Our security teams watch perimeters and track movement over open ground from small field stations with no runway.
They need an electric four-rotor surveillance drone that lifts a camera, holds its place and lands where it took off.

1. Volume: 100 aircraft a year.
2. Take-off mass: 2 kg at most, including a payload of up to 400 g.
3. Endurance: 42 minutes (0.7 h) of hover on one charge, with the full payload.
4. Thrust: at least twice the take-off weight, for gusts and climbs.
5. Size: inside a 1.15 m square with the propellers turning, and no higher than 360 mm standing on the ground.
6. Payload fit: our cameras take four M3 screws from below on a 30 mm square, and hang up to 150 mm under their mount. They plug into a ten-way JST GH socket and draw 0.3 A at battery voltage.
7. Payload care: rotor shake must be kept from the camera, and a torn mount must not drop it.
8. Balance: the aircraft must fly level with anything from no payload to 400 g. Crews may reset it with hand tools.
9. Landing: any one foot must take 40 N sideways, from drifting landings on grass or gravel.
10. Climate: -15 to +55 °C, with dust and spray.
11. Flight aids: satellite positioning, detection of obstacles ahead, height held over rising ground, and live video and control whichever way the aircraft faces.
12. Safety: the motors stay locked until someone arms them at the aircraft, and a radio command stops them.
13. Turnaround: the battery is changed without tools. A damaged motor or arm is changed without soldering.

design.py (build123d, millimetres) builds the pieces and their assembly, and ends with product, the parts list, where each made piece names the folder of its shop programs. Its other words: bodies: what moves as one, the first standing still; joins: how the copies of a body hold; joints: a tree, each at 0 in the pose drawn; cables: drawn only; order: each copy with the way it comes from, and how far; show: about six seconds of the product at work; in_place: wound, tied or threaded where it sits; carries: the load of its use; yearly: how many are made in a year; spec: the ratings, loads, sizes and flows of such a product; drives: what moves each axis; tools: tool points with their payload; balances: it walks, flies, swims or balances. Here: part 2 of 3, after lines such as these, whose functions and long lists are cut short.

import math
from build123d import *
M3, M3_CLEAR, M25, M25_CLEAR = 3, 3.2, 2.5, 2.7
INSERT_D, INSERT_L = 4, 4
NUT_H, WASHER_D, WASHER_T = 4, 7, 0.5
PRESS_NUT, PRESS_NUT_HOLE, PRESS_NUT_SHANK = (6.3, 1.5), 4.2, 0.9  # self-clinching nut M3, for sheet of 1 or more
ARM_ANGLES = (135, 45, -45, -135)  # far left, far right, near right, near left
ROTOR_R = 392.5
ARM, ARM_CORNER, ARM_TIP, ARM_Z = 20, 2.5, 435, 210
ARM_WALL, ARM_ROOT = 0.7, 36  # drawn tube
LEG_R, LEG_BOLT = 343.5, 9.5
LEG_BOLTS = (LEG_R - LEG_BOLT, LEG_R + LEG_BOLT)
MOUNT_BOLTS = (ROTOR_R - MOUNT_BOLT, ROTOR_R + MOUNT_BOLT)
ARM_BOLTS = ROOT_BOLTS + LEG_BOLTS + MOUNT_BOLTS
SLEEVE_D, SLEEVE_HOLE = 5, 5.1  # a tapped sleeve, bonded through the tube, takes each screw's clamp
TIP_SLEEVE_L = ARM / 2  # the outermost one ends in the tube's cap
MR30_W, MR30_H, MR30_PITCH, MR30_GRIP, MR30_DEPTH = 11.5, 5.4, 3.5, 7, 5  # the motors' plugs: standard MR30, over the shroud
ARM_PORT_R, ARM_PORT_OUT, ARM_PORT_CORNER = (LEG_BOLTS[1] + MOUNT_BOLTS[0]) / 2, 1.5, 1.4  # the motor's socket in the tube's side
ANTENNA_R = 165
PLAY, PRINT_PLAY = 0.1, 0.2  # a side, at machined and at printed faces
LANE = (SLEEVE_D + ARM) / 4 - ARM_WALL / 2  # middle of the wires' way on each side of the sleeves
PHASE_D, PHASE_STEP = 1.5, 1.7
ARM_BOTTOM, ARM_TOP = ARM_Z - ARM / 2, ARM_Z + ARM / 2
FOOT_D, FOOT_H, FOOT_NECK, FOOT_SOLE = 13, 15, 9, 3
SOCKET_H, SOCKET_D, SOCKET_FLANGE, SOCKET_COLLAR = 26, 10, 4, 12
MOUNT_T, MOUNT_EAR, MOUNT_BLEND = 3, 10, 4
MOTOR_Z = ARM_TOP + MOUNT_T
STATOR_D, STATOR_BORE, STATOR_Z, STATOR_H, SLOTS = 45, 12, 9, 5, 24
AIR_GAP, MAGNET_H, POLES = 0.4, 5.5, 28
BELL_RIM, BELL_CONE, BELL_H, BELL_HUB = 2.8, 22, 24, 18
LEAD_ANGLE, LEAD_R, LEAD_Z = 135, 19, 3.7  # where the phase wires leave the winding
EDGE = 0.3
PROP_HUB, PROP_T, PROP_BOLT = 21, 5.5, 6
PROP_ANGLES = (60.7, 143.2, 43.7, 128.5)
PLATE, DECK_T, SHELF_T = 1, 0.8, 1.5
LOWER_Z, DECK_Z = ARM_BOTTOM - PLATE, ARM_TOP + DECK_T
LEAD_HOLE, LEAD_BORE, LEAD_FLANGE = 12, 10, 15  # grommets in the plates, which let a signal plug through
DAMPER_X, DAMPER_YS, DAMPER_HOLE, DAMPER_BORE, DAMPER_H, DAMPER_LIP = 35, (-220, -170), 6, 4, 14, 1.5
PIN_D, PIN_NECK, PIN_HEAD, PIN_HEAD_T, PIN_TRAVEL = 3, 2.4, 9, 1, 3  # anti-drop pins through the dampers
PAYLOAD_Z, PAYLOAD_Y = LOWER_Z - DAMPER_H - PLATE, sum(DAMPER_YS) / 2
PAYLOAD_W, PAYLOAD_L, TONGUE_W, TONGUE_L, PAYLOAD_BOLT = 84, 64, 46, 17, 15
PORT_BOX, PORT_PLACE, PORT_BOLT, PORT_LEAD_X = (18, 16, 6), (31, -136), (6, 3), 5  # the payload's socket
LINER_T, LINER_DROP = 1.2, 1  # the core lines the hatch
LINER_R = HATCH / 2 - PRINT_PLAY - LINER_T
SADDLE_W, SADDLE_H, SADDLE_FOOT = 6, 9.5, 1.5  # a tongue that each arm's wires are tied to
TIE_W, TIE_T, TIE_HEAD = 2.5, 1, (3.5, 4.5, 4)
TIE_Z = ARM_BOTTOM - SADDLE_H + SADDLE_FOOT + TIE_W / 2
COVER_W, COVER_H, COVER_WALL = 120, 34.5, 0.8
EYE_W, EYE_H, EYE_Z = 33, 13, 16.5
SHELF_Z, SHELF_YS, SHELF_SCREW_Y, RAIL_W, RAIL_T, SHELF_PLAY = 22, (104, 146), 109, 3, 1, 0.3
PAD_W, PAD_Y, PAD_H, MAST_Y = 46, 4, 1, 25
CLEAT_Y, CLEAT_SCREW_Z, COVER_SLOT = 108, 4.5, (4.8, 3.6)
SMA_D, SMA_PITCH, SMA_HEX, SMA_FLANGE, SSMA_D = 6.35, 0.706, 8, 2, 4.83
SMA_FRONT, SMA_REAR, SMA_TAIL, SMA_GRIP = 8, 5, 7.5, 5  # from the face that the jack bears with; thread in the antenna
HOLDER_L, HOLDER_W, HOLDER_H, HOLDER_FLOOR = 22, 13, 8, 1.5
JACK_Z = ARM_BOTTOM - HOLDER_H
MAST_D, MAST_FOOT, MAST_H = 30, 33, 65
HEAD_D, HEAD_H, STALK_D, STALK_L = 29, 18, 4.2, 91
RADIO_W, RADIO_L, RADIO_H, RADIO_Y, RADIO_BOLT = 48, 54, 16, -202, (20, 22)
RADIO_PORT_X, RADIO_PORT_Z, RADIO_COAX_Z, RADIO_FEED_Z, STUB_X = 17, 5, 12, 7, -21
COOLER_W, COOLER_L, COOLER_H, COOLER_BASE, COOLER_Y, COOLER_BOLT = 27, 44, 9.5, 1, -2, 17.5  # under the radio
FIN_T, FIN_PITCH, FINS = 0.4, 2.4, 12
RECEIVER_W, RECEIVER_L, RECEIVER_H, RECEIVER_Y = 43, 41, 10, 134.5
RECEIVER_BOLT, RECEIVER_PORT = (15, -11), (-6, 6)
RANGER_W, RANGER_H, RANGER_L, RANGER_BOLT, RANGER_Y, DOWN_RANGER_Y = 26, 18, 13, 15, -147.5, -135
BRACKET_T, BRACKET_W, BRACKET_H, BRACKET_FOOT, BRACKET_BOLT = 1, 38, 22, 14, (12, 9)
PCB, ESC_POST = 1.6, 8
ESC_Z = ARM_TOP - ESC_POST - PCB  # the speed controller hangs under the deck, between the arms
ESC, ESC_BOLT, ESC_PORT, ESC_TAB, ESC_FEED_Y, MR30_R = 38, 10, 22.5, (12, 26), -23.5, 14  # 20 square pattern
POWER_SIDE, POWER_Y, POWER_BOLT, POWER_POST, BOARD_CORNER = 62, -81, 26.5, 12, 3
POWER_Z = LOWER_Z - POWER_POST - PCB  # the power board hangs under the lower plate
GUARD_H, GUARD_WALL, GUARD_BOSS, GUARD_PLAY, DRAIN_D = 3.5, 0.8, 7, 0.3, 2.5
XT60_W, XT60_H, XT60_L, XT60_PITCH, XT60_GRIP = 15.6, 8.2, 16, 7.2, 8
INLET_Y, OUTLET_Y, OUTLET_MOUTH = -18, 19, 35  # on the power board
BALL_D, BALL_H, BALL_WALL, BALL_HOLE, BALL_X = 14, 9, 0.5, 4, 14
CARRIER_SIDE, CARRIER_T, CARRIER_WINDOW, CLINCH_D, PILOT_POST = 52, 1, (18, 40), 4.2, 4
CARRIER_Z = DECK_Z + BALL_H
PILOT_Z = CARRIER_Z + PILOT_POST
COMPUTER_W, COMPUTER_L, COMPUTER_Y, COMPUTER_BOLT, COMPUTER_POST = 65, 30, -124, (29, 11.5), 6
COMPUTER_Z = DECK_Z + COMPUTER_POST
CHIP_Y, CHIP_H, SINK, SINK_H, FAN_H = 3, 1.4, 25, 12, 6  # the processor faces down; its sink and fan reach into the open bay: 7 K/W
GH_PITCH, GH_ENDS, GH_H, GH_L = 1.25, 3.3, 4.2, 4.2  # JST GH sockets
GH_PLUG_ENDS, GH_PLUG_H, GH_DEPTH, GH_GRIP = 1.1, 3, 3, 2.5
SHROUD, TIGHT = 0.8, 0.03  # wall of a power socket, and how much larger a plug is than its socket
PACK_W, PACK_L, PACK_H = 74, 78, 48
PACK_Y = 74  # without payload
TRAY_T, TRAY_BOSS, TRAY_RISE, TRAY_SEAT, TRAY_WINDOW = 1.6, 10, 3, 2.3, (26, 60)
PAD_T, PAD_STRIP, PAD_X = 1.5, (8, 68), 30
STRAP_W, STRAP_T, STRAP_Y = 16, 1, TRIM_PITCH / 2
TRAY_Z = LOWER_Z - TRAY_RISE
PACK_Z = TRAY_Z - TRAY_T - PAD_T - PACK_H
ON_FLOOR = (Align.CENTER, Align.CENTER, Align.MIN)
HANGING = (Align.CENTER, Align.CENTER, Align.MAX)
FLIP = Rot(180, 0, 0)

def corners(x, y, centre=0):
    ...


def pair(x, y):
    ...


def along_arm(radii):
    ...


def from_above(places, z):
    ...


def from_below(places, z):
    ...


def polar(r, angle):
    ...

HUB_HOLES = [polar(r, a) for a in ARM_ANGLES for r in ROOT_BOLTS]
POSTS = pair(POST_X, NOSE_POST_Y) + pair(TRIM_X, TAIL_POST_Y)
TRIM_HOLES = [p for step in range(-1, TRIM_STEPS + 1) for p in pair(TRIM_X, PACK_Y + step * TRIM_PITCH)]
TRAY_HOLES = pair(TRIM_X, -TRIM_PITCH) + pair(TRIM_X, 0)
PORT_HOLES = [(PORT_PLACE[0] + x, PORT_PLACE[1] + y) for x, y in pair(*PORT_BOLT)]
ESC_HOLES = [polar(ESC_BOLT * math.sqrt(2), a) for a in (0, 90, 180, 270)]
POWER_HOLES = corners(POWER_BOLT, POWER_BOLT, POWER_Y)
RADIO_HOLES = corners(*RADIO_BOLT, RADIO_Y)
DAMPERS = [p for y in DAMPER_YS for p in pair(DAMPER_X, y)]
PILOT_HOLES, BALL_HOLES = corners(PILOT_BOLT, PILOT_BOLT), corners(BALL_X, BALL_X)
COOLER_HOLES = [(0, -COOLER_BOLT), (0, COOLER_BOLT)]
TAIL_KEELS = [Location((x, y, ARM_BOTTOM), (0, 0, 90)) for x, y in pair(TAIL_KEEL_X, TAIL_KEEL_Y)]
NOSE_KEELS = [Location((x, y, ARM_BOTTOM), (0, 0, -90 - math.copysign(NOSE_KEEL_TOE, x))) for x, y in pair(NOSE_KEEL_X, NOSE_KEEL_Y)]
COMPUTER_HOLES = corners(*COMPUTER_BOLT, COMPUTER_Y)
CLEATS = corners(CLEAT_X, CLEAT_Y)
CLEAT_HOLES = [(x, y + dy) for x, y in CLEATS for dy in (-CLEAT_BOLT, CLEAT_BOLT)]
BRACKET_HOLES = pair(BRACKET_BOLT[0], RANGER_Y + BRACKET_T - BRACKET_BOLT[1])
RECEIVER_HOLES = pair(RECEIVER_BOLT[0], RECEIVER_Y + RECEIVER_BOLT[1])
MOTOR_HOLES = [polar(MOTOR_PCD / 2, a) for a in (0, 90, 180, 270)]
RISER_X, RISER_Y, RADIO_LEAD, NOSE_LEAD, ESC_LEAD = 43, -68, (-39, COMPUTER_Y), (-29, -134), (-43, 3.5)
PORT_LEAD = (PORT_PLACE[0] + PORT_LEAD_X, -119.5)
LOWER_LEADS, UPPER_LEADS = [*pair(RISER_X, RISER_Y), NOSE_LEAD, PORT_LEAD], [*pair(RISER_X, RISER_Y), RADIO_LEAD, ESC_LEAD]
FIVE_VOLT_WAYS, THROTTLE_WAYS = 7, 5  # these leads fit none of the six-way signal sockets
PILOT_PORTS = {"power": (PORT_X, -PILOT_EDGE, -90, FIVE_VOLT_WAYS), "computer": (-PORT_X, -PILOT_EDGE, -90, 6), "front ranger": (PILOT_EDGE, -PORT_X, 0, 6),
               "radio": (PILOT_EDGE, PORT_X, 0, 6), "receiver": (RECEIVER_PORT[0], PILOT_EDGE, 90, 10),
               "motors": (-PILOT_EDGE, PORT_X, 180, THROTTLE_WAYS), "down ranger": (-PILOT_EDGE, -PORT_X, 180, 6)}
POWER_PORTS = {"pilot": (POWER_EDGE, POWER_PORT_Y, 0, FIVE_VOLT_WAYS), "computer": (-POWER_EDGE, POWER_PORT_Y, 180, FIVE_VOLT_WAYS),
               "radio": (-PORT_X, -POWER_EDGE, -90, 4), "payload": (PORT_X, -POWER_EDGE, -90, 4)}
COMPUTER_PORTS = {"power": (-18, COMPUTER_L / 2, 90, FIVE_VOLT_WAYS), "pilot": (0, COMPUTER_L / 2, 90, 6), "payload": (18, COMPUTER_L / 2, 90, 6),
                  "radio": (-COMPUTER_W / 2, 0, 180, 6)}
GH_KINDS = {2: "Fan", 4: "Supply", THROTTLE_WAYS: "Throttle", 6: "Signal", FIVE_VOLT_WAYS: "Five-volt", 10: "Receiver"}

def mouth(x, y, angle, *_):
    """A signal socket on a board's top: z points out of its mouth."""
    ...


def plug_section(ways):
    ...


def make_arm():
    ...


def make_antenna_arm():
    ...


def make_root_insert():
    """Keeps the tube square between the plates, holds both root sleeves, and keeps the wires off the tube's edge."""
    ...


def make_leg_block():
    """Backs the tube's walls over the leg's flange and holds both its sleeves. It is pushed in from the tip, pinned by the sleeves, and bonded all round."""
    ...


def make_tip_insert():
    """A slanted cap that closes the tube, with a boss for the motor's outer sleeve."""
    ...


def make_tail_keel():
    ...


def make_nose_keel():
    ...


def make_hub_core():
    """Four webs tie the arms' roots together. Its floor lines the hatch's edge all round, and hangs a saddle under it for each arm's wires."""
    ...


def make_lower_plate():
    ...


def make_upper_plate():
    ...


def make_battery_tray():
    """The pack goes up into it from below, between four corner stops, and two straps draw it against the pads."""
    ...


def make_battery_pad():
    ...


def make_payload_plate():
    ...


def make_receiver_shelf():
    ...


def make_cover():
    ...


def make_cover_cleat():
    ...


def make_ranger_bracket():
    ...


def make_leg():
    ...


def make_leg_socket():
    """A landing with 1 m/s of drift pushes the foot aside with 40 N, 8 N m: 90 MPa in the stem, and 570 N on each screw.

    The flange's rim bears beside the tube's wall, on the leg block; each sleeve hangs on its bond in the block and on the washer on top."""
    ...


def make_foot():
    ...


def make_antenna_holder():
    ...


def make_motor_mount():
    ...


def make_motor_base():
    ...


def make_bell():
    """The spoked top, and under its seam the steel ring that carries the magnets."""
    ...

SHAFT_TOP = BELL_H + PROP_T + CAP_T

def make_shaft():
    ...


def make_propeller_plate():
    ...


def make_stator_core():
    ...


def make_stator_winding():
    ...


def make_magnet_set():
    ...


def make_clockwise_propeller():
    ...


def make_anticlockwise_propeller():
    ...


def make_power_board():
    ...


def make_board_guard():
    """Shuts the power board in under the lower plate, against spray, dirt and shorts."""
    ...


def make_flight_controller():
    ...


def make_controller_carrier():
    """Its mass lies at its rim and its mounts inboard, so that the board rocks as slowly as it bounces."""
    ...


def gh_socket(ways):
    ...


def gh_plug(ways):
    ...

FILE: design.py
def keyed_outline(width, height):
    """A power plug's section: two cut corners let it in one way only. On an XT60 they mark the minus pole."""
    with BuildSketch(mode=Mode.PRIVATE) as outline:
        Rectangle(width, height)
        chamfer(outline.vertices().group_by(Axis.X)[0], height / 4)
    return outline.sketch


def keyed_socket(width, height, length, depth):
    with BuildPart(mode=Mode.PRIVATE) as socket:
        extrude(keyed_outline(width, height), -length)
        extrude(keyed_outline(width - 2 * SHROUD, height - 2 * SHROUD), -depth, mode=Mode.SUBTRACT)
    return socket.part


def keyed_plug(width, height, grip, depth):
    with BuildPart() as plug:
        extrude(keyed_outline(width, height), grip)
        extrude(keyed_outline(width - 2 * SHROUD + TIGHT, height - 2 * SHROUD + TIGHT), -depth)
        chamfer(plug.edges().group_by(Axis.Z)[0], EDGE)
    return plug.part


def make_arm_socket():
    with BuildPart() as socket:
        with BuildSketch():
            RectangleRounded(MR30_W, MR30_H, ARM_PORT_CORNER - PLAY)
        extrude(amount=-MR30_GRIP)
        with BuildSketch():  # rim that stops on the tube
            RectangleRounded(MR30_W + 1.6, MR30_H + 1.6, ARM_PORT_CORNER)
        extrude(amount=-ARM_PORT_OUT)
        extrude(keyed_outline(MR30_W - 2 * SHROUD, MR30_H - 2 * SHROUD), -MR30_DEPTH, mode=Mode.SUBTRACT)
    return socket.part


def make_speed_controller():
    """Its edges face the four arms, and the motors' sockets face down."""
    with BuildPart() as esc:
        with BuildSketch() as outline:
            Rectangle(ESC, ESC, rotation=45)
            chamfer(outline.vertices(), 6)
            Rectangle(*ESC_TAB, align=(Align.CENTER, Align.MAX))  # the supply leads are soldered under this tab
        extrude(amount=PCB)
        with Locations((0, 0, PCB)), Locations(Rot(0, 0, 45)), GridLocations(6.5, 6.5, 2, 2):  # gate drivers
            Box(5, 5, 1, align=ON_FLOOR)
        with PolarLocations(0, 4, 45):
            with Locations((15, 0, PCB)), GridLocations(3.8, 3.8, 2, 3):  # transistors
                Box(3.3, 3.3, 1, align=ON_FLOOR)
            with Locations(MR30_MOUTH):
                add(keyed_socket(MR30_W, MR30_H, MR30_GRIP, MR30_DEPTH))
        with Locations(mouth(-ESC_PORT, 0, 180)):
            add(gh_socket(THROTTLE_WAYS))
        with Locations(*ESC_HOLES):
            Hole(M3_CLEAR / 2)
    return esc.part


MR30_MOUTH = Location((MR30_R, 0, -MR30_GRIP), (0, 0, 90)) * FLIP
FAN_MOUTH = Pos(0, 0, -PCB - GH_H) * mouth(*COMPUTER_PORTS["power"])  # under the board


def make_computer():
    with BuildPart() as computer:
        with BuildSketch():
            RectangleRounded(COMPUTER_W, COMPUTER_L, 3)
        extrude(amount=PCB)
        with Locations((0, CHIP_Y)):  # processor
            Box(15, 15, CHIP_H, align=HANGING)
        with Locations((0, 0, PCB)), Locations(*pair(9, -3)):  # memory
            Box(10, 13, 1, align=ON_FLOOR)
        for *place, ways in COMPUTER_PORTS.values():
            with Locations(mouth(*place)):
                add(gh_socket(ways))
        with Locations(FAN_MOUTH):
            add(gh_socket(2))
        with Locations(*corners(*COMPUTER_BOLT)):
            Hole(M25_CLEAR / 2)
    return computer.part


def make_heat_sink():
    """Its fins run across the aircraft, so that the air leaves by the keels' vents and the bay's open front."""
    with BuildPart() as sink:
        Box(SINK, SINK, SINK_H, align=HANGING)
        with Locations((0, 0, -1.5)), GridLocations(1, 3, 1, 8):
            Box(SINK, 2.2, SINK_H, align=HANGING, mode=Mode.SUBTRACT)
    return sink.part


def make_fan():
    with BuildPart() as fan:
        with BuildSketch():
            RectangleRounded(SINK, SINK, 2)
            Circle(SINK / 2 - 0.7, mode=Mode.SUBTRACT)
            Circle(SINK / 4)
        extrude(amount=-FAN_H)
        with Locations((0, 0, -FAN_H)), PolarLocations(SINK * 3 / 8, 4, 45):  # struts
            Box(SINK / 3, 1.2, 0.8, align=ON_FLOOR)
        with Locations((0, 0, -FAN_H / 2 + 0.4)), PolarLocations(SINK / 3, 7):
            Box(5.4, 4.6, 0.5, rotation=(40, 0, 0))
    return fan.part


def make_payload_socket():
    """One latched ten-way socket faces the payload: supply, video and control."""
    with BuildPart() as socket:
        Box(*PORT_BOX, align=HANGING)
        fillet(socket.edges().filter_by(Axis.Z), 1)
        with Locations(*pair(*PORT_BOLT)):
            Hole(M25 / 2)
        with Locations(Location((0, -PORT_BOX[1] / 2, -PORT_BOX[2] / 2), (90, 0, 0))):
            Box(*plug_section(10), GH_DEPTH, align=HANGING, mode=Mode.SUBTRACT)
    return socket.part


RADIO_MOUTHS = [Location((x, RADIO_L / 2, RADIO_PORT_Z), (-90, 0, 0)) for x in (-RADIO_PORT_X, RADIO_PORT_X)]
RADIO_FEED = Location((0, RADIO_L / 2, RADIO_FEED_Z), (-90, 0, 0))
RADIO_STUB = Location((STUB_X, -RADIO_L / 2, RADIO_H / 2), (90, 0, 0))
RADIO_FAN_MOUTH = Pos(0, RADIO_L / 2 - 3.5, 0) * FLIP
FEED_W, FEED_H, FEED_GRIP = 18, 8, 13


def make_radio():
    with BuildPart() as radio:
        Box(RADIO_W, RADIO_L, RADIO_H, align=ON_FLOOR)
        fillet(radio.edges().filter_by(Axis.Z), 2)
        chamfer(radio.edges().group_by(Axis.Z)[-1], 1)
        with Locations((0, 4 - RADIO_L / 2, RADIO_H)):  # the lid's front seam
            Box(RADIO_W, 0.8, 0.6, align=HANGING, mode=Mode.SUBTRACT)
        with Locations(*[(x, y, RADIO_H) for x, y in corners(RADIO_BOLT[0], RADIO_BOLT[1] - 3, 3)]):  # lid screws
            Cylinder(1.9, 0.8, align=ON_FLOOR)
        with Locations(*corners(*RADIO_BOLT)):
            Hole(M3 / 2, 6)
        with Locations((0, COOLER_Y)), Locations(*COOLER_HOLES):  # for its cooler
            Hole(M25 / 2, 6)
        with Locations(RADIO_FAN_MOUTH):
            Box(*plug_section(2), GH_DEPTH, align=HANGING, mode=Mode.SUBTRACT)
        with Locations(*RADIO_MOUTHS):
            Box(*plug_section(6), GH_DEPTH, align=HANGING, mode=Mode.SUBTRACT)
            with Locations((0, RADIO_PORT_Z - RADIO_COAX_Z)):  # MMCX plugs
                Cylinder(1.8, 4, align=ON_FLOOR)
        extrude(RADIO_FEED * keyed_outline(FEED_W - 2 * SHROUD, FEED_H - 2 * SHROUD), -5, mode=Mode.SUBTRACT)
        with Locations(RADIO_STUB):
            Cylinder(SSMA_D / 2, 4, align=ON_FLOOR)
    return radio.part


def make_radio_sink():
    """Screwed to the radio's base on thermal paste, through the plate's window; the fan lies in its fins and blows fore and aft.

    Its 7 K/W beside the case's own 8 K/W hold the radio 22 K over still air at 6 W, and 8 K in standby."""
    with BuildPart() as sink:
        Box(COOLER_W, COOLER_L, COOLER_BASE, align=HANGING)
        with GridLocations(FIN_PITCH, 1, FINS, 1):
            Box(FIN_T, COOLER_L, COOLER_H, align=HANGING)
        with Locations((0, 0, FAN_H - COOLER_H)):
            Box(SINK, SINK, FAN_H, align=HANGING, mode=Mode.SUBTRACT)
        with Locations(*from_below(COOLER_HOLES, -COOLER_H)):
            CounterBoreHole(M25_CLEAR / 2, FIN_PITCH + FIN_T, COOLER_H - COOLER_BASE)
    return sink.part


def make_radio_fan():
    return make_fan()


def make_stub_antenna():
    with BuildPart() as stub:
        Cylinder(3.1, 17, align=ON_FLOOR)
        fillet(stub.edges().group_by(Axis.Z)[-1], 1)
        Hole(SSMA_D / 2, 5)
    return stub.part


RECEIVER_MOUTH = Location((RECEIVER_PORT[0], 0, 0), (180, 0, 0))


def make_receiver():
    with BuildPart() as receiver:
        Box(RECEIVER_W, RECEIVER_L, RECEIVER_H, align=ON_FLOOR)
        fillet(receiver.edges().filter_by(Axis.Z), 2)
        chamfer(receiver.edges().group_by(Axis.Z)[-1], 1)
        with Locations(*pair(*RECEIVER_BOLT)):
            Hole(M25 / 2, 6)
        with Locations(Location((0, RECEIVER_L / 2, RECEIVER_H / 2), (-90, 0, 0))):  # lit safety button and buzzer, at the tail
            Cylinder(3, 1, align=ON_FLOOR)
            with Locations(*pair(12, 0)):
                Hole(0.75, 1)
        with Locations(RECEIVER_MOUTH):
            Box(*plug_section(10), GH_DEPTH, align=HANGING, mode=Mode.SUBTRACT)
        with Locations((RECEIVER_PORT[1], 0)):  # MMCX plug
            Cylinder(1.8, 4, align=HANGING)
    return receiver.part


RANGER_MOUTH = Location((RANGER_W / 2, 0, 8.5), (0, 90, 90))


def make_ranger():
    """It looks along +z; its back lies on z = 0."""
    with BuildPart() as ranger:
        with BuildSketch():
            RectangleRounded(RANGER_W, RANGER_H, 3)
        extrude(amount=RANGER_L)
        with BuildSketch():
            SlotCenterToCenter(2 * RANGER_BOLT, 6)
        extrude(amount=5)
        with Locations(*pair(RANGER_BOLT, 0)):
            Hole(M25 / 2)
        with Locations(RANGER_MOUTH):
            Box(*plug_section(6), GH_DEPTH, align=HANGING, mode=Mode.SUBTRACT)
        extrude(Pos(0, 0, RANGER_L) * lens_outline(), -1, mode=Mode.SUBTRACT)
    return ranger.part


def lens_outline():
    with BuildSketch(mode=Mode.PRIVATE) as outline:
        with Locations(*pair(7, 0)):
            Circle(5)
        Rectangle(14, 2)
    return outline.sketch


def make_ranger_lens():
    with BuildPart() as lens:
        extrude(lens_outline(), 1)
    return lens.part


def make_sma_jack():
    """It screws in from outside, and comes out with its lead."""
    with BuildPart() as jack:
        with BuildSketch():
            RegularPolygon(SMA_HEX / 2, 6, major_radius=False)
        extrude(amount=-SMA_FLANGE)
        Cylinder(SMA_D / 2, SMA_FRONT, align=HANGING)
        Cylinder(SMA_D / 2, SMA_REAR, align=ON_FLOOR)
        Cylinder(1.7, SMA_TAIL, align=ON_FLOOR)
    return jack.part


def make_sma_nut():
    with BuildPart() as nut:
        with BuildSketch():
            RegularPolygon(SMA_HEX / 2, 6, major_radius=False)
            Circle(SMA_D / 2, mode=Mode.SUBTRACT)
        extrude(amount=SMA_FLANGE)
    return nut.part


def make_link_antenna():
    with BuildPart() as antenna:
        with BuildSketch(Plane.XZ) as side:
            Polygon((SMA_D / 2, 0), (SMA_D / 2, -SMA_GRIP), (0, -SMA_GRIP), (0, -STALK_L - HEAD_H), (HEAD_D / 2, -STALK_L - HEAD_H), (HEAD_D / 2, -STALK_L), (4, -STALK_L),
                    (3.4, 3 - STALK_L), (STALK_D / 2, 3 - STALK_L), (STALK_D / 2, -39), (3.4, -36), (3.4, -9), (4.2, -8), (4.2, 0), align=None)
            fillet(side.vertices().group_by(Axis.X)[-1], 3)
            with Locations((HEAD_D / 2, -STALK_L - HEAD_H / 3)):  # seam of the head's two shells
                Rectangle(0.8, 0.5, mode=Mode.SUBTRACT)
        revolve(axis=Axis.Z)
    return antenna.part


def make_satellite_antenna():
    with BuildPart() as antenna:
        with BuildSketch(Plane.XZ) as side:
            Polygon((6, 0), (MAST_FOOT / 2, 0), (MAST_FOOT / 2, 11), (MAST_D / 2 + 0.5, 13), (MAST_D / 2, MAST_H - 3), (11.5, MAST_H - 3), (10.5, MAST_H), (6.5, MAST_H),
                    (6, MAST_H - 1), (0, MAST_H - 1), (0, SMA_FRONT), (SMA_D / 2, SMA_FRONT), (SMA_D / 2, SMA_FRONT - SMA_GRIP), (6, SMA_FRONT - SMA_GRIP), align=None)
            fillet(side.vertices().sort_by_distance((MAST_D / 2, MAST_H - 3, 0))[0], 2)
        revolve(axis=Axis.Z)
        with BuildSketch(Plane.XY.offset(2)), PolarLocations(MAST_FOOT / 2 + 0.6, 24):  # flutes to grip its foot by
            Circle(1.2)
        extrude(amount=11, mode=Mode.SUBTRACT)
    return antenna.part


def make_battery():
    """Six flat cells stacked in a sleeve, with their protection board at the leads' end."""
    with BuildPart() as pack:
        with BuildSketch(Plane.YZ), Locations((0, PACK_H / 2)):
            RectangleRounded(PACK_L, PACK_H, 4)
        extrude(amount=PACK_W / 2, both=True)
    return pack.part


def make_battery_strap():
    height = PACK_H + PAD_T + TRAY_T
    with BuildPart() as strap:
        with BuildSketch(Plane.XZ), Locations((0, height / 2)):
            RectangleRounded(PACK_W + 2 * STRAP_T, height + 2 * STRAP_T, STRAP_T + 0.2)
            Rectangle(PACK_W, height, mode=Mode.SUBTRACT)
        extrude(amount=STRAP_W / 2, both=True)
    return strap.part


# ======================================================================== Standard parts
def button_screw(d, length):
    head, height = {M3: (5.7, 1.65), M25: (4.7, 1.4)}[d]
    with BuildPart() as screw:
        with BuildSketch(Plane.XZ):
            with BuildLine():
                Polyline((0.4 * d, height), (0, height), (0, -length), (d / 2, -length), (d / 2, 0), (head / 2, 0), (head / 2, 0.25))
                RadiusArc((head / 2, 0.25), (0.4 * d, height), -d)
            make_face()
        revolve(axis=Axis.Z)
        with BuildSketch(Plane.XY.offset(height)):
            RegularPolygon(d / 3, 6, major_radius=False)
        extrude(amount=-1, mode=Mode.SUBTRACT)
    return screw.part


def make_propeller_screw():
    with BuildPart() as screw:
        Cylinder(2.75, M3, align=ON_FLOOR)
        Cylinder(M3 / 2, 12, align=HANGING)
        with BuildSketch(Plane.XY.offset(M3)):
            RegularPolygon(1.25, 6, major_radius=False)
        extrude(amount=-1.6, mode=Mode.SUBTRACT)
    return screw.part


def make_motor_screw():
    with BuildPart() as screw:
        with BuildSketch(Plane.XZ):
            Polygon((0, 0), (0, -8), (M3 / 2, -8), (M3 / 2, -1.86), (3.36, 0), align=None)
        revolve(axis=Axis.Z)
        with BuildSketch():
            RegularPolygon(1, 6, major_radius=False)
        extrude(amount=-1.3, mode=Mode.SUBTRACT)
    return screw.part


def make_cable_tie():
    """Drawn tight round a saddle and three wires, and trimmed."""
    inside = LINER_T + PHASE_D
    with BuildPart() as tie:
        with BuildSketch(), Locations((LINER_T - inside / 2, 0)):
            RectangleRounded(inside + 2 * TIE_T, SADDLE_W + 2 * TIE_T, TIE_T)
            Rectangle(inside, SADDLE_W, mode=Mode.SUBTRACT)
        extrude(amount=TIE_W / 2, both=True)
        with Locations((LINER_T, 0)):
            Box(*TIE_HEAD, align=(Align.MIN, Align.CENTER, Align.CENTER))
    return tie.part


def make_lock_nut():
    with BuildPart() as nut:
        with BuildSketch():
            RegularPolygon(2.75, 6, major_radius=False)
        extrude(amount=2.4)
        Cylinder(2.5, NUT_H, align=ON_FLOOR)
        Hole(M3 / 2)
    return nut.part


def sleeve(outside, bore, height):
    with BuildPart() as ring:
        Cylinder(outside / 2, height, align=ON_FLOOR)
        Hole(bore / 2)
    return ring.part


def make_press_nut():
    with BuildPart() as nut:
        Cylinder(PRESS_NUT[0] / 2, PRESS_NUT[1], align=ON_FLOOR)
        Cylinder(PRESS_NUT_HOLE / 2, PRESS_NUT_SHANK, align=HANGING)
        Hole(M3 / 2)
    return nut.part


def make_computer_nut():
    with BuildPart() as nut:
        with BuildSketch():
            RegularPolygon(2.5, 6, major_radius=False)
        extrude(amount=2)
        Hole(M25 / 2)
    return nut.part


def make_threaded_insert():
    with BuildPart() as insert:
        Cylinder(INSERT_D / 2, INSERT_L, align=HANGING)
        Hole(M3 / 2)
    return insert.part


def standoff(d, height, stud=0):
    with BuildPart() as post:
        with BuildSketch():
            RegularPolygon(d / 2 + 1, 6, major_radius=False, rotation=30)
        extrude(amount=height)
        if stud:
            Cylinder(d / 2, stud, align=HANGING)
            with Locations((0, 0, height)):
                Hole(d / 2, height - 1)
        else:
            Hole(d / 2)
    return post.part


def rubber_grommet(bore, hole, flange, wall):
    with BuildPart() as grommet:
        Cylinder(flange / 2, wall + 1.6)
        with BuildSketch():
            Circle(flange)
            Circle(hole / 2, mode=Mode.SUBTRACT)
        extrude(amount=wall / 2, both=True, mode=Mode.SUBTRACT)
        Hole(bore / 2)
    return grommet.part


DAMPER_TOP = DAMPER_H / 2 + PLATE + DAMPER_LIP


def make_payload_damper():
    end, bore = DAMPER_H / 2, DAMPER_BORE / 2
    with BuildPart() as damper:
        with BuildSketch(Plane.XZ):
            with BuildLine():
                Polyline((bore, 0), (bore, DAMPER_TOP), (4.5, DAMPER_TOP), (5, end + PLATE), (DAMPER_HOLE / 2, end + PLATE), (DAMPER_HOLE / 2, end), (5, end), (4, end - 2))
                RadiusArc((4, end - 2), (6.5, 0), 6.25)
                Line((6.5, 0), (bore, 0))
            make_face()
        revolve(axis=Axis.Z)
        mirror(about=Plane.XY)
    return damper.part


PIN_L = 2 * DAMPER_TOP + PIN_TRAVEL  # from under its head to its cap

def make_anti_drop_pin():
    """Its shoulder spreads the damper's upper neck; its cap hangs clear of the lower one until the damper is overstretched."""
    head, shoulder, shank, neck, groove = PIN_HEAD / 2, DAMPER_BORE / 2 + TIGHT, PIN_D / 2, PIN_NECK / 2, -PIN_L - PIN_HEAD_T
    with BuildPart() as pin:
        with BuildSketch(Plane.XZ):
            Polygon((0, PIN_HEAD_T), (head - EDGE, PIN_HEAD_T), (head, 0), (shoulder, 0), (shoulder, -DAMPER_LIP - PLATE), (shank, -DAMPER_LIP - PLATE - 1), (shank, -PIN_L),
                    (neck, -PIN_L), (neck, groove), (shank, groove), (neck - EDGE, groove - 2), (0, groove - 2), align=None)
        revolve(axis=Axis.Z)
    return pin.part


def make_pin_cap():
    with BuildPart() as cap:
        with BuildSketch():
            Circle(PIN_HEAD / 2)
            Circle(PIN_NECK / 2, mode=Mode.SUBTRACT)
            with PolarLocations(PIN_NECK / 2, 4):  # slits between the fingers that snap over the barb
                Rectangle(3.6, 0.4, mode=Mode.SUBTRACT)
        extrude(amount=-PIN_HEAD_T)
    return cap.part


def make_rubber_mount():
    """A thin hollow ball, buttoned into the deck and into the flight controller's carrier."""
    bore, neck, lip, seat, top = BALL_HOLE / 4, BALL_HOLE / 2, BALL_HOLE / 2 + 1.2, 0.8, BALL_H + CARRIER_T
    with BuildPart() as mount:
        with BuildSketch(Plane.XZ):
            with BuildLine():
                Polyline((lip - EDGE, seat + BALL_WALL), (bore, seat + BALL_WALL), (bore, -DECK_T - 1), (lip - 0.5, -DECK_T - 1), (lip, -DECK_T), (neck, -DECK_T), (neck, 0), (lip, 0), (lip, seat))
                ThreePointArc((lip, seat), (BALL_D / 2, BALL_H / 2), (lip, BALL_H - seat))
                Polyline((lip, BALL_H - seat), (lip, BALL_H), (neck, BALL_H), (neck, top), (lip, top), (lip - 0.5, top + 1), (bore, top + 1),
                         (bore, BALL_H - seat - BALL_WALL), (lip - EDGE, BALL_H - seat - BALL_WALL))
                ThreePointArc((lip - EDGE, BALL_H - seat - BALL_WALL), (BALL_D / 2 - BALL_WALL, BALL_H / 2), (lip - EDGE, seat + BALL_WALL))
            make_face()
        revolve(axis=Axis.Z)
    return mount.part


# ======================================================================== Places
ARMS = [Location((0, 0, 0), (0, 0, a)) for a in ARM_ANGLES]
MOTORS = [arm * Pos(ROTOR_R, 0, MOTOR_Z) for arm in ARMS]
ROTORS = [Location((*polar(ROTOR_R, a), MOTOR_Z), (0, 0, turn)) for a, turn in zip(ARM_ANGLES, PROP_ANGLES)]
HOLDERS = [arm * Pos(ANTENNA_R, 0, 0) for arm in ARMS[1::2]]
ARM_MOUTH = Location((ARM_PORT_R, ARM / 2 + ARM_PORT_OUT, ARM_Z), (-90, 0, -90))  # its poles stand one above another
DECK = Pos(0, 0, DECK_Z)
ESC_AT, POWER_AT, PILOT_AT = Pos(0, 0, ESC_Z), Pos(0, POWER_Y, POWER_Z), Pos(0, 0, PILOT_Z)
COMPUTER_AT, RADIO_AT, PORT_AT = Pos(0, COMPUTER_Y, COMPUTER_Z), Pos(0, RADIO_Y, ARM_BOTTOM), Pos(*PORT_PLACE, LOWER_Z)
SINK_AT, COOLER_AT = COMPUTER_AT * Pos(0, CHIP_Y, -CHIP_H), RADIO_AT * Pos(0, COOLER_Y, 0)
RECEIVER_AT, TRAY_AT = DECK * Pos(0, RECEIVER_Y, SHELF_Z + SHELF_T), Pos(0, PACK_Y, TRAY_Z)
RANGERS = [Location((0, RANGER_Y, DECK_Z + EYE_Z), (90, 0, 0)), Location((0, DOWN_RANGER_Y, LOWER_Z), (0, 180, 0))]
MAST_JACK = DECK * Pos(0, MAST_Y, COVER_H + PAD_H) * FLIP
INLET_AT = POWER_AT * Pos(0, INLET_Y, -XT60_L) * FLIP  # minus at -x
OUTLET_AT = POWER_AT * Location((0, OUTLET_MOUTH, PCB + XT60_H / 2), (-90, 0, 180))  # minus at +x


def numbered(things, kind):
    """Copy names for sockets or plugs, given as {key: (place, ways, ...)}."""
    names = {}
    for ways, name in GH_KINDS.items():
        names.update({key: f"{name} {kind}-{n}" for n, key in enumerate((key for key in things if things[key][1] == ways), 1)})
    return names


# The sockets on the two made boards: place and ways. Every plug: place, ways, and the copy that holds it
SOCKETS = {(board, k): (place * mouth(*p), p[3]) for board, place, ports in (("pilot", PILOT_AT, PILOT_PORTS), ("power", POWER_AT, POWER_PORTS)) for k, p in ports.items()}
SOCKET_NAMES = numbered(SOCKETS, "socket")
PLUGS = {**{key: (*socket, SOCKET_NAMES[key]) for key, socket in SOCKETS.items()},
         **{("computer", k): (COMPUTER_AT * mouth(*p), p[3], "Computer-1") for k, p in COMPUTER_PORTS.items()}, ("fan", "computer"): (COMPUTER_AT * FAN_MOUTH, 2, "Computer-1"),
         ("radio", "computer"): (RADIO_AT * RADIO_MOUTHS[0], 6, "Radio-1"), ("radio", "pilot"): (RADIO_AT * RADIO_MOUTHS[1], 6, "Radio-1"),
         ("radio fan", "radio"): (RADIO_AT * RADIO_FAN_MOUTH, 2, "Radio-1"),
         ("motors", "pilot"): (ESC_AT * mouth(-ESC_PORT, 0, 180), THROTTLE_WAYS, "Speed controller-1"), ("receiver", "pilot"): (RECEIVER_AT * RECEIVER_MOUTH, 10, "Receiver-1"),
         ("front ranger", "pilot"): (RANGERS[0] * RANGER_MOUTH, 6, "Ranger-1"), ("down ranger", "pilot"): (RANGERS[1] * RANGER_MOUTH, 6, "Ranger-2")}
PLUG_NAMES = numbered(PLUGS, "plug")


def with_ways(things, ways):
    return [place for place, n, *_ in things.values() if n == ways]


# A washer and a screw back each sleeve that the leg or the motor pulls at from the other side
BACKINGS = from_above(along_arm(LEG_BOLTS), ARM_TOP) + [Pos(r, 0, ARM_TOP - length) * FLIP for r, length in zip(MOUNT_BOLTS, (ARM, TIP_SLEEVE_L))]
TRAY_SEATS = [TRAY_AT * p for p in from_below(TRAY_HOLES, TRAY_SEAT - TRAY_T)]

if __name__ == "__main__":
    arm, antenna_arm, root_insert, tip_insert, arm_socket = make_arm(), make_antenna_arm(), make_root_insert(), make_tip_insert(), make_arm_socket()
    plate_grommet, deck_grommet = (rubber_grommet(LEAD_BORE, LEAD_HOLE, LEAD_FLANGE, wall) for wall in (PLATE, DECK_T))
    leg, leg_socket, leg_block, foot = make_leg(), make_leg_socket(), make_leg_block(), make_foot()
    arm_sleeve, tip_sleeve, clinch_post = sleeve(SLEEVE_D, M3, ARM), sleeve(SLEEVE_D, M3, TIP_SLEEVE_L), sleeve(CLINCH_D, M3, PILOT_POST)
    tail_keel, nose_keel, tie = make_tail_keel(), make_nose_keel(), make_cable_tie()
    mount, base, core, winding, bell = make_motor_mount(), make_motor_base(), make_stator_core(), make_stator_winding(), make_bell()
    magnets, shaft, cap = make_magnet_set(), make_shaft(), make_propeller_plate()
    clockwise, anticlockwise = make_clockwise_propeller(), make_anticlockwise_propeller()
    holder, jack, jack_nut, link_antenna = make_antenna_holder(), make_sma_jack(), make_sma_nut(), make_link_antenna()
    cleat, pad, strap, ranger, lens = make_cover_cleat(), make_battery_pad(), make_battery_strap(), make_ranger(), make_ranger_lens()
    damper, pin, pin_cap, ball = make_payload_damper(), make_anti_drop_pin(), make_pin_cap(), make_rubber_mount()
    sockets, plugs = {ways: gh_socket(ways) for ways in GH_KINDS}, {ways: gh_plug(ways) for ways in GH_KINDS}
    motor_plug = keyed_plug(MR30_W, MR30_H, MR30_GRIP, MR30_DEPTH)
    power_socket, power_plug = keyed_socket(XT60_W, XT60_H, XT60_L, XT60_GRIP), keyed_plug(XT60_W, XT60_H, XT60_GRIP, XT60_GRIP)
    deck_post, esc_post, power_post, computer_post = standoff(M3, ARM), standoff(M3, ESC_POST), standoff(M3, POWER_POST), standoff(M25, COMPUTER_POST, stud=4)
    washer, nut, press_nut, computer_nut = sleeve(WASHER_D, M3_CLEAR, WASHER_T), make_lock_nut(), make_press_nut(), make_computer_nut()
    m3x5, m3x6, m3x8, m3x10 = (button_screw(M3, length) for length in (5, 6, 8, 10))
    m25x6, motor_screw, propeller_screw = button_screw(M25, 6), make_motor_screw(), make_propeller_screw()

    assembly = Compound(children=[
        Location((0, 0, LOWER_Z)) * make_lower_plate(),  # Lower plate-1
        Location((0, 0, ARM_TOP)) * make_upper_plate(),  # Upper plate-1
        Location((0, 0, ARM_BOTTOM)) * make_hub_core(),  # Hub core-1
        *[p * tail_keel for p in TAIL_KEELS],  # Tail keel
        *[p * nose_keel for p in NOSE_KEELS],  # Nose keel
        *[a * Pos(0, 0, ARM_Z) * arm for a in ARMS[0::2]],  # Arm
        *[a * Pos(0, 0, ARM_Z) * antenna_arm for a in ARMS[1::2]],  # Antenna arm
        *[a * Pos(0, 0, ARM_Z) * root_insert for a in ARMS],  # Root insert
        *[a * Pos(0, 0, ARM_Z) * tip_insert for a in ARMS],  # Tip insert
        *[a * Pos(0, 0, ARM_Z) * leg_block for a in ARMS],  # Leg block
        *[a * Pos(r, 0, ARM_BOTTOM) * arm_sleeve for a in ARMS for r in ARM_BOLTS[:-1]],  # Arm sleeve
        *[a * Pos(ARM_BOLTS[-1], 0, ARM_TOP - TIP_SLEEVE_L) * tip_sleeve for a in ARMS],  # Tip sleeve
        *[a * ARM_MOUTH * arm_socket for a in ARMS],  # Arm socket
        *[p * m3x6 for p in from_below(HUB_HOLES, LOWER_Z) + from_above(HUB_HOLES, DECK_Z)],  # Hub bolt
        *[p * deck_post for p in from_above(POSTS, ARM_BOTTOM)],  # Deck standoff
        *[p * m3x6 for p in from_below(POSTS, LOWER_Z) + from_above(POSTS, DECK_Z)],  # Deck screw
        *[p * plate_grommet for p in from_above(LOWER_LEADS, LOWER_Z + PLATE / 2)],  # Plate grommet
        *[p * deck_grommet for p in from_above(UPPER_LEADS, ARM_TOP + DECK_T / 2)],  # Deck grommet
        *[a * p * washer for a in ARMS for p in BACKINGS],  # Backing washer
        *[a * p * Pos(0, 0, WASHER_T) * m3x5 for a in ARMS for p in BACKINGS],  # Backing screw

        *[a * Pos(LEG_R, 0, ARM_BOTTOM) * leg_socket for a in ARMS],  # Leg socket
        *[a * p * m3x10 for a in ARMS for p in from_below(along_arm(LEG_BOLTS), ARM_BOTTOM - SOCKET_FLANGE)],  # Leg screw
        *[a * Pos(LEG_R, 0, FOOT_SOLE) * leg for a in ARMS],  # Leg
        *[a * Pos(LEG_R, 0, 0) * foot for a in ARMS],  # Foot

        *[m * mount for m in MOTORS],  # Motor mount
        *[a * p * m3x8 for a in ARMS for p in from_above(along_arm(MOUNT_BOLTS), MOTOR_Z)],  # Mount bolt
        *[m * p * motor_screw for m in MOTORS for p in from_below(MOTOR_HOLES, 0.04 - MOUNT_T)],  # Motor screw
        *[m * base for m in MOTORS],  # Motor base
        *[m * Pos(0, 0, STATOR_Z) * core for m in MOTORS],  # Stator core
        *[m * Pos(0, 0, STATOR_Z) * winding for m in MOTORS],  # Stator winding
        *[r * shaft for r in ROTORS],  # Shaft
        *[r * bell for r in ROTORS],  # Bell
        *[r * Pos(0, 0, STATOR_Z + (STATOR_H - MAGNET_H) / 2) * magnets for r in ROTORS],  # Magnet set
        *[r * Pos(0, 0, BELL_H) * clockwise for r in ROTORS[0::2]],  # Clockwise propeller
        *[r * Pos(0, 0, BELL_H) * anticlockwise for r in ROTORS[1::2]],  # Anticlockwise propeller
        *[r * Pos(0, 0, BELL_H + PROP_T) * cap for r in ROTORS],  # Propeller plate
        *[r * p * propeller_screw for r in ROTORS for p in from_above(pair(PROP_BOLT, 0), SHAFT_TOP)],  # Propeller screw

        *[h * Pos(0, 0, ARM_BOTTOM) * holder for h in HOLDERS],  # Antenna holder
        *[p * jack for p in [*(h * Pos(0, 0, JACK_Z) for h in HOLDERS), MAST_JACK]],  # SMA jack
        *[p * jack_nut for p in [*(h * Pos(0, 0, JACK_Z + HOLDER_FLOOR) for h in HOLDERS), MAST_JACK * Pos(0, 0, PAD_H + COVER_WALL)]],  # SMA nut
        *[h * Pos(0, 0, JACK_Z - SMA_FRONT + SMA_GRIP) * link_antenna for h in HOLDERS],  # Link antenna
        DECK * Pos(0, MAST_Y, COVER_H + PAD_H) * make_satellite_antenna(),  # Satellite antenna-1

        DECK * make_cover(),  # Cover-1
        *[p * cleat for p in from_above(CLEATS, DECK_Z)],  # Cover cleat
        *[p * m3x6 for p in from_below(CLEAT_HOLES, ARM_TOP)],  # Cleat screw
        *[DECK * Location((x, y, CLEAT_SCREW_Z), (0, math.copysign(90, x), 0)) * m3x6 for x, y in corners(COVER_W / 2, CLEAT_Y)],  # Cover screw
        DECK * Pos(0, 0, SHELF_Z) * make_receiver_shelf(),  # Receiver shelf-1
        DECK * Pos(0, SHELF_SCREW_Y, SHELF_Z) * make_threaded_insert(),  # Shelf insert-1
        DECK * Pos(0, SHELF_SCREW_Y, SHELF_Z + SHELF_T) * m3x6,  # Shelf screw-1
        RECEIVER_AT * make_receiver(),  # Receiver-1
        *[DECK * p * m25x6 for p in from_below(RECEIVER_HOLES, SHELF_Z)],  # Receiver screw

        ESC_AT * make_speed_controller(),  # Speed controller-1
        *[p * motor_plug for p in [*(a * ARM_MOUTH for a in ARMS), *(ESC_AT * a * MR30_MOUTH for a in ARMS)]],  # Motor plug
        *[a * Pos(LINER_R, -LANE, TIE_Z) * tie for a in ARMS],  # Cable tie
        *[p * esc_post for p in from_above(ESC_HOLES, ESC_Z + PCB)],  # Board spacer
        *[p * m3x5 for p in from_above(ESC_HOLES, DECK_Z) + from_below(ESC_HOLES, ESC_Z)],  # Board bolt
        POWER_AT * make_power_board(),  # Power board-1
        POWER_AT * make_board_guard(),  # Board guard-1
        *[p * power_post for p in from_above(POWER_HOLES, POWER_Z + PCB)],  # Power standoff
        *[p * m3x6 for p in from_above(POWER_HOLES, ARM_BOTTOM)],  # Standoff screw
        *[p * m3x10 for p in from_below(POWER_HOLES, POWER_Z - GUARD_H)],  # Guard screw
        *[p * power_socket for p in (INLET_AT, OUTLET_AT)],  # Power socket
        *[p * power_plug for p in (INLET_AT, OUTLET_AT)],  # Power plug
        PILOT_AT * make_flight_controller(),  # Flight controller-1
        Location((0, 0, CARRIER_Z)) * make_controller_carrier(),  # Controller carrier-1
        *[p * clinch_post for p in from_above(PILOT_HOLES, CARRIER_Z)],  # Carrier standoff
        *[p * m3x5 for p in from_above(PILOT_HOLES, PILOT_Z + PCB)],  # Controller screw
        *[p * ball for p in from_above(BALL_HOLES, DECK_Z)],  # Rubber mount
        COMPUTER_AT * make_computer(),  # Computer-1
        SINK_AT * make_heat_sink(),  # Heat sink-1
        SINK_AT * Pos(0, 0, -SINK_H) * make_fan(),  # Fan-1
        *[p * computer_post for p in from_above(COMPUTER_HOLES, DECK_Z)],  # Computer standoff
        *[p * computer_nut for p in from_below(COMPUTER_HOLES, ARM_TOP)],  # Computer nut
        *[p * m25x6 for p in from_above(COMPUTER_HOLES, COMPUTER_Z + PCB)],  # Computer screw
        *[p * sockets[4] for p in with_ways(SOCKETS, 4)],  # Supply socket
        *[p * sockets[THROTTLE_WAYS] for p in with_ways(SOCKETS, THROTTLE_WAYS)],  # Throttle socket
        *[p * sockets[6] for p in with_ways(SOCKETS, 6)],  # Signal socket
        *[p * sockets[FIVE_VOLT_WAYS] for p in with_ways(SOCKETS, FIVE_VOLT_WAYS)],  # Five-volt socket
        *[p * sockets[10] for p in with_ways(SOCKETS, 10)],  # Receiver socket
        *[p * plugs[2] for p in with_ways(PLUGS, 2)],  # Fan plug
        *[p * plugs[4] for p in with_ways(PLUGS, 4)],  # Supply plug
        *[p * plugs[THROTTLE_WAYS] for p in with_ways(PLUGS, THROTTLE_WAYS)],  # Throttle plug
        *[p * plugs[6] for p in with_ways(PLUGS, 6)],  # Signal plug
        *[p * plugs[FIVE_VOLT_WAYS] for p in with_ways(PLUGS, FIVE_VOLT_WAYS)],  # Five-volt plug
        *[p * plugs[10] for p in with_ways(PLUGS, 10)],  # Receiver plug

        RADIO_AT * make_radio(),  # Radio-1
        RADIO_AT * RADIO_FEED * keyed_plug(FEED_W, FEED_H, FEED_GRIP, 5),  # Radio plug-1
        RADIO_AT * RADIO_STUB * make_stub_antenna(),  # Stub antenna-1
        *[p * m3x6 for p in from_below(RADIO_HOLES, LOWER_Z)],  # Radio screw
        COOLER_AT * make_radio_sink(),  # Radio sink-1
        COOLER_AT * Pos(0, 0, FAN_H - COOLER_H) * make_radio_fan(),  # Radio fan-1
        *[COOLER_AT * p * m25x6 for p in from_below(COOLER_HOLES, -COOLER_BASE)],  # Cooler screw
        DECK * Pos(0, RANGER_Y + BRACKET_T, 0) * make_ranger_bracket(),  # Ranger bracket-1
        *[p * m3x8 for p in from_above(BRACKET_HOLES, DECK_Z + BRACKET_T)],  # Bracket bolt
        *[p * nut for p in from_below(BRACKET_HOLES, ARM_TOP)],  # Bracket nut
        *[r * ranger for r in RANGERS],  # Ranger
        *[r * Pos(0, 0, RANGER_L - 1) * lens for r in RANGERS],  # Ranger lens
        *[r * p * m25x6 for r, t in zip(RANGERS, (BRACKET_T, PLATE)) for p in from_below(pair(RANGER_BOLT, 0), -t)],  # Ranger screw

        Location((0, PAYLOAD_Y, PAYLOAD_Z)) * make_payload_plate(),  # Payload plate-1
        *[p * press_nut for p in from_above(corners(PAYLOAD_BOLT, PAYLOAD_BOLT, PAYLOAD_Y), PAYLOAD_Z + PLATE)],  # Payload nut
        *[p * damper for p in from_above(DAMPERS, LOWER_Z - DAMPER_H / 2)],  # Payload damper
        *[p * pin for p in from_above(DAMPERS, ARM_BOTTOM + DAMPER_LIP)],  # Anti-drop pin
        *[p * pin_cap for p in from_above(DAMPERS, ARM_BOTTOM + DAMPER_LIP - PIN_L)],  # Pin cap
        PORT_AT * make_payload_socket(),  # Payload socket-1
        *[p * m25x6 for p in from_above(PORT_HOLES, ARM_BOTTOM)],  # Socket screw

        TRAY_AT * make_battery_tray(),  # Battery tray-1
        *[p * press_nut for p in from_above(TRIM_HOLES, ARM_BOTTOM)],  # Trim nut
        *[p * washer for p in TRAY_SEATS],  # Tray washer
        *[p * Pos(0, 0, WASHER_T) * m3x8 for p in TRAY_SEATS],  # Tray screw
        *[p * pad for p in from_above(pair(PAD_X, PACK_Y), PACK_Z + PACK_H)],  # Battery pad
        Location((0, PACK_Y, PACK_Z)) * make_battery(),  # Battery-1
        *[Pos(0, PACK_Y + y, PACK_Z) * strap for y in (-STRAP_Y, STRAP_Y)],  # Battery strap
    ])


# ======================================================================== Wiring
def cable(d, finish, *points):
    """A cable on the frame along straight runs between the points, with an arc of 3.2 diameters at each corner."""
    points, radius = [Vector(p) for p in points], 3.2 * d
    way = [(b - a).normalized() for a, b in zip(points, points[1:])]
    through = [(points[0], way[0])]
    for corner, u, v in zip(points[1:], way, way[1:]):
        half = math.radians(u.get_angle(v)) / 2
        run = max(radius * math.tan(half), 1)
        through += [(corner - u * run, u), (corner + v * run, v)]
    through.append((points[-1], way[-1]))
    return {"d": d, "finish": finish, "through": [["frame", [round(c, 2) for c in p], [round(c, 3) for c in u]] for p, u in through]}


def at(place, x=0, y=0, z=0):
    return (place * Pos(x, y, z)).position


def leaving(key, out):
    """Where a lead leaves a plug, and the first corner, straight in front of it."""
    return [at(PLUGS[key][0], z=GH_GRIP + z) for z in (0, out)]


def signal_lead(start, end, *between, out=(8, 8)):
    return cable(2, "black rubber", *leaving(start, out[0]), *between, *leaving(end, out[1])[::-1])


def motor_lead(arm, k):
    """Wire k = -1, 0 or 1 of a motor: flat out of the winding, and in a loop into its plug at the tube's side."""
    tail, step = arm * Pos(ROTOR_R, 0, MOTOR_Z + LEAD_Z) * Rot(0, 0, LEAD_ANGLE), PHASE_STEP * k
    pin = arm * ARM_MOUTH * Pos(MR30_PITCH * k, 0, MR30_GRIP)
    return cable(PHASE_D, "black rubber", at(tail, LEAD_R, step), at(tail, LEAD_R + 11, step), at(pin, z=6.5), at(pin))


def arm_wire(arm, k):
    """From the socket round a sleeve, through both inserts, down the hatch's liner to its tie, and in a short loop up into the speed controller."""
    tail, pin = arm * ARM_MOUTH * Pos(MR30_PITCH * k, 0, -MR30_GRIP), arm * ESC_AT * MR30_MOUTH * Pos(MR30_PITCH * k, 0, MR30_GRIP)
    step, drop_r, low = PHASE_STEP * k, LINER_R - PHASE_D / 2, at(pin, z=12)
    return cable(PHASE_D, "black rubber", at(tail), at(arm, ARM_PORT_R, -LANE, at(tail).Z), at(arm, LEG_BOLTS[0] - 10, -LANE, at(tail).Z),
                 at(arm, ARM_ROOT - 1, -LANE, ARM_Z + step), at(arm, drop_r, step - LANE, ARM_Z + step), at(arm, drop_r, step - LANE, low.Z), low, at(pin))


COAX_X, COAX_R, COAX_Z = SINK / 2 + 2.5, 20, ARM_TOP - 3.5


def link_coax(arm, side, *turn):
    """Past the fan, over the speed controller, and along the tube on the other side of the sleeves from the motor's wires."""
    port = at(RADIO_AT, side * RADIO_PORT_X, RADIO_L / 2 + 4, RADIO_COAX_Z)
    return cable(1.2, "black rubber", port, port + Vector(0, 22, 0), *[(x, y, COAX_Z) for x, y in ((side * COAX_X, -138), (side * COAX_X, -90), *turn)],
                 at(arm, COAX_R, LANE, COAX_Z), at(arm, ARM_ROOT - 4, LANE, ARM_Z), at(arm, 100, LANE, ARM_Z),
                 at(arm, ANTENNA_R - 25, 0, ARM_Z), at(arm, ANTENNA_R, 0, ARM_Z), at(arm, ANTENNA_R, 0, JACK_Z + SMA_TAIL))


def supply_leads(pole, finish):
    """Pole 1 or -1: from the battery to its plug, in an S with slack for the tray's last step, and from the power board's outlet up to the speed controller."""
    inlet, outlet = (at(place, pole * XT60_PITCH / 2, 0, XT60_GRIP) for place in (INLET_AT, OUTLET_AT))
    front, swing, z = PACK_Y - PACK_L / 2, 35, PACK_Z + 9 - 2 * pole
    middle, low = (front + inlet.Y) / 2, inlet.Z - 14 - 2 * pole
    return [cable(3.4, finish, (0, front, z), (0, front - 13, z), (swing, front - 13, z), (swing, middle, low), (-swing, middle, low), (-swing, inlet.Y, low),
                  (inlet.X, inlet.Y, low), inlet),
            cable(3.4, finish, outlet, (outlet.X, ESC_FEED_Y, outlet.Z), (outlet.X, ESC_FEED_Y, ESC_Z))]


HIGH, BELLY, UNDER_RECESS, IN_BAY = PILOT_Z + PCB + GH_H / 2, POWER_Z + PCB + GH_H / 2, DECK_Z + 4.5, ARM_BOTTOM + RADIO_PORT_Z
INNER, OUTER = RISER_X - 2, RISER_X + 2  # two leads share each riser's grommet
PORT_TAILS = [at(PORT_AT, x, PORT_BOX[1] / 2, -PORT_BOX[2] / 2) for x in (-PORT_LEAD_X, PORT_LEAD_X)]
RADIO_FAN_TAIL = at(COOLER_AT, 0, SINK / 2, FAN_H / 2 - COOLER_H - 1)
FAN_TAIL, FAN_BEND = at(SINK_AT, -9, SINK / 2, -SINK_H - FAN_H / 2), leaving(("fan", "computer"), 5.5)[1]

# Rails
#   Battery: 6S Li-ion, 22.2 V (25.2 full), 133 Wh, 30 A lasting and 60 A for 10 s. XT60 plug under the belly -> power board (shunt, surge diode; 50 A)
#   -> four low-impedance capacitors -> XT60 -> speed controller, in 14 AWG. At both XT60s red is on the contact marked +, and black at the cut corners.
#   8 A in the hover, 36 A at full throttle. The speed controller limits each channel to 15 A, pulse by pulse, to a mean of 12 A from the pack,
#   and to 4,100 rpm: 49 A in all at the worst.
#   The flight controller reads the shunt and eases the throttle to 30 A within 5 s. The pack's board only warns in flight; its 80 A fuse opens on a short.
#   Payload: battery voltage behind a 1 A fuse of its own (0.3 A).
#   5 V 3 A, converter on the power board: flight controller alone (0.7 A), which feeds receiver and rangers through 2.2 ohm and a resettable fuse each.
#   5 V 3 A, a second converter: computer and fan (1.1 A).
#   12 V 2 A, a third: radio and its fan (0.55 A), behind a 1 A fuse. Until the motors are armed the radio sends at low power (2 W).
#   The converters limit their own current; a 2 A fuse before each opens if its chip fails.
#   3.3 V 0.4 A, regulator on the flight controller, fed by 5 V or by USB: processor, inertial units, barometer, log card.
#   The 5 V leads have seven ways, those of radio and payload four; a lead in the wrong one of a pair finds its own pins or none.
#   The throttle lead has five ways, and the flight controller's four six-way sockets share one pin-out. A TVS array guards its USB socket.
# Drives and sensors
#   Motors 1 to 4: channels 1 to 4 of the speed controller (made for 20 A each; a motor takes 4 A in the hover, 10 A at full throttle, 15 A at its limit).
#   Each plugs into its arm, whose three 20 AWG PTFE wires plug into the speed controller: motor and arm come off singly, without solder.
#   They have no brake and no encoder: the controller reads the back EMF. Throttle and speed: the "motors" lead of the flight controller.
#   Rangers, receiver with compass, radio and computer: a lead each to the flight controller, with ground among its cores; drawn as one cable
#   Video and gimbal control: payload socket to computer to radio. Fans: a two-way socket each, on computer and radio. Antennas: coaxial leads; the stub screws on the radio.
#   Stop: the motors get no signal until the lit safety button on the receiver is held, and its buzzer sounds when they are armed.
#   A radio command ends the throttle signal, a lost link starts the flight home; the battery plug cuts all power by hand.
CABLES = [
    *[wire(a, k) for a in ARMS for wire in (motor_lead, arm_wire) for k in (-1, 0, 1)],
    *supply_leads(1, "red rubber"), *supply_leads(-1, "black rubber"),
    cable(2, "red rubber", *leaving(("power", "radio"), 6), *[(NOSE_LEAD[0] - 2.5, NOSE_LEAD[1] + 1, z) for z in (BELLY, ARM_BOTTOM + RADIO_FEED_Z)],
          (-26, -150, ARM_BOTTOM + RADIO_FEED_Z), *[at(RADIO_AT * RADIO_FEED, z=FEED_GRIP + z) for z in (12, 0)]),
    cable(2, "red rubber", *leaving(("power", "payload"), 7), PORT_TAILS[0] + Vector(0, 7, 0), PORT_TAILS[0]),
    cable(2, "black rubber", PORT_TAILS[1], (*PORT_LEAD, PORT_TAILS[1].Z), (*PORT_LEAD, ARM_Z + 1), (COMPUTER_PORTS["payload"][0], -97, ARM_Z + 1),
          *leaving(("computer", "payload"), 9.5)[::-1]),
    cable(1.2, "red rubber", *leaving(("fan", "computer"), 5.5), (FAN_BEND.X, FAN_BEND.Y, FAN_TAIL.Z), (FAN_TAIL.X, FAN_BEND.Y, FAN_TAIL.Z), FAN_TAIL),
    cable(1.2, "red rubber", *leaving(("radio fan", "radio"), ARM_BOTTOM - GH_GRIP - RADIO_FAN_TAIL.Z), RADIO_FAN_TAIL),
    signal_lead(("power", "pilot"), ("pilot", "power"), (INNER, RISER_Y, HIGH), (30, -58, HIGH)),
    signal_lead(("power", "computer"), ("computer", "power"), (-INNER, RISER_Y, HIGH), (-30, -84, HIGH)),
    signal_lead(("pilot", "motors"), ("motors", "pilot"), out=(14.3, 18)),
    signal_lead(("pilot", "computer"), ("computer", "pilot")),
    signal_lead(("pilot", "front ranger"), ("front ranger", "pilot"), (37.5, -50, HIGH + 6), (37.5, -135, HIGH + 6), out=(8, 18)),
    signal_lead(("pilot", "radio"), ("radio", "pilot"), (OUTER, RISER_Y, HIGH), (OUTER, RISER_Y, IN_BAY), (28, -90, IN_BAY), (28, -140, IN_BAY), out=(19, 16)),
    signal_lead(("pilot", "down ranger"), ("down ranger", "pilot"), (-OUTER, RISER_Y, HIGH), (-OUTER, RISER_Y, ARM_Z), (NOSE_LEAD[0] + 2, -95, ARM_Z),
                (NOSE_LEAD[0] + 2, DOWN_RANGER_Y, ARM_Z), out=(19, 11.5)),
    signal_lead(("computer", "radio"), ("radio", "computer"), (RADIO_LEAD[0] - 3, RADIO_LEAD[1], ARM_Z), (-32, -158, IN_BAY), out=(7, 13)),
    # 150 of slack under the recess let the cover lie beside the aircraft while this lead is plugged into the flight controller
    signal_lead(("pilot", "receiver"), ("receiver", "pilot"), *[(x, y, UNDER_RECESS) for x, y in ((-6, 38.5), (-6, 58), (-48, 58), (-48, 76), (-8, 76), (-8, 94), (-48, 94),
                                                                                                 (-48, 122), (-30, RECEIVER_Y))], out=(5, 16.5)),
    cable(1.2, "black rubber", at(MAST_JACK, z=SMA_TAIL), (0, MAST_Y, HIGH + 6), (RECEIVER_PORT[1], 38, HIGH + 5), (RECEIVER_PORT[1], 38, UNDER_RECESS),
          (RECEIVER_PORT[1], RECEIVER_Y, UNDER_RECESS), at(RECEIVER_AT, RECEIVER_PORT[1], 0, -4)),
    link_coax(ARMS[1], 1, (4.5, -45)),
    link_coax(ARMS[3], -1, (-4, -40), (-4, at(ARMS[3], COAX_R, LANE).Y)),
]


# ======================================================================== Product
def copies(name, count, first=1):
    return [f"{name}-{n}" for n in range(first, first + count)]


def share(name, count, i):
    """The copies that belong to arm i = 1 to 4, if each arm has that many."""
    return copies(name, count, count * (i - 1) + 1)


def put(what, way, travel=30):
    return {"put": [what] if isinstance(what, str) else list(what), "from": [round(c, 4) for c in Vector(way).normalized()], "travel": travel}


def facing(place):
    return at(place, z=1) - at(place)


def group(name, first, *steps):
    return {"group": name, "steps": [{"put": [first] if isinstance(first, str) else first}, *steps]}


def thread(male, d, pitch, start, end):
    return {"male": male, "d": d, "pitch": pitch, "from": list(start), "to": list(end)}


def along_z(male, d, pitch, z0, z1, places=((0, 0),)):
    return [thread(male, d, pitch, (x, y, z0), (x, y, z1)) for x, y in places]


UP, DOWN = (0, 0, 1), (0, 0, -1)
FOUR = (1, 2, 3, 4)
ROTOR_NAMES = ("far left rotor", "far right rotor", "near right rotor", "near left rotor")
TUBES = ("Arm-1", "Antenna arm-1", "Arm-2", "Antenna arm-2")
PROPELLERS = ("Clockwise propeller-1", "Anticlockwise propeller-1", "Clockwise propeller-2", "Anticlockwise propeller-2")
STATOR_PARTS, ROTOR_PARTS = ("Motor base", "Stator core", "Stator winding"), ("Bell", "Magnet set", "Shaft")
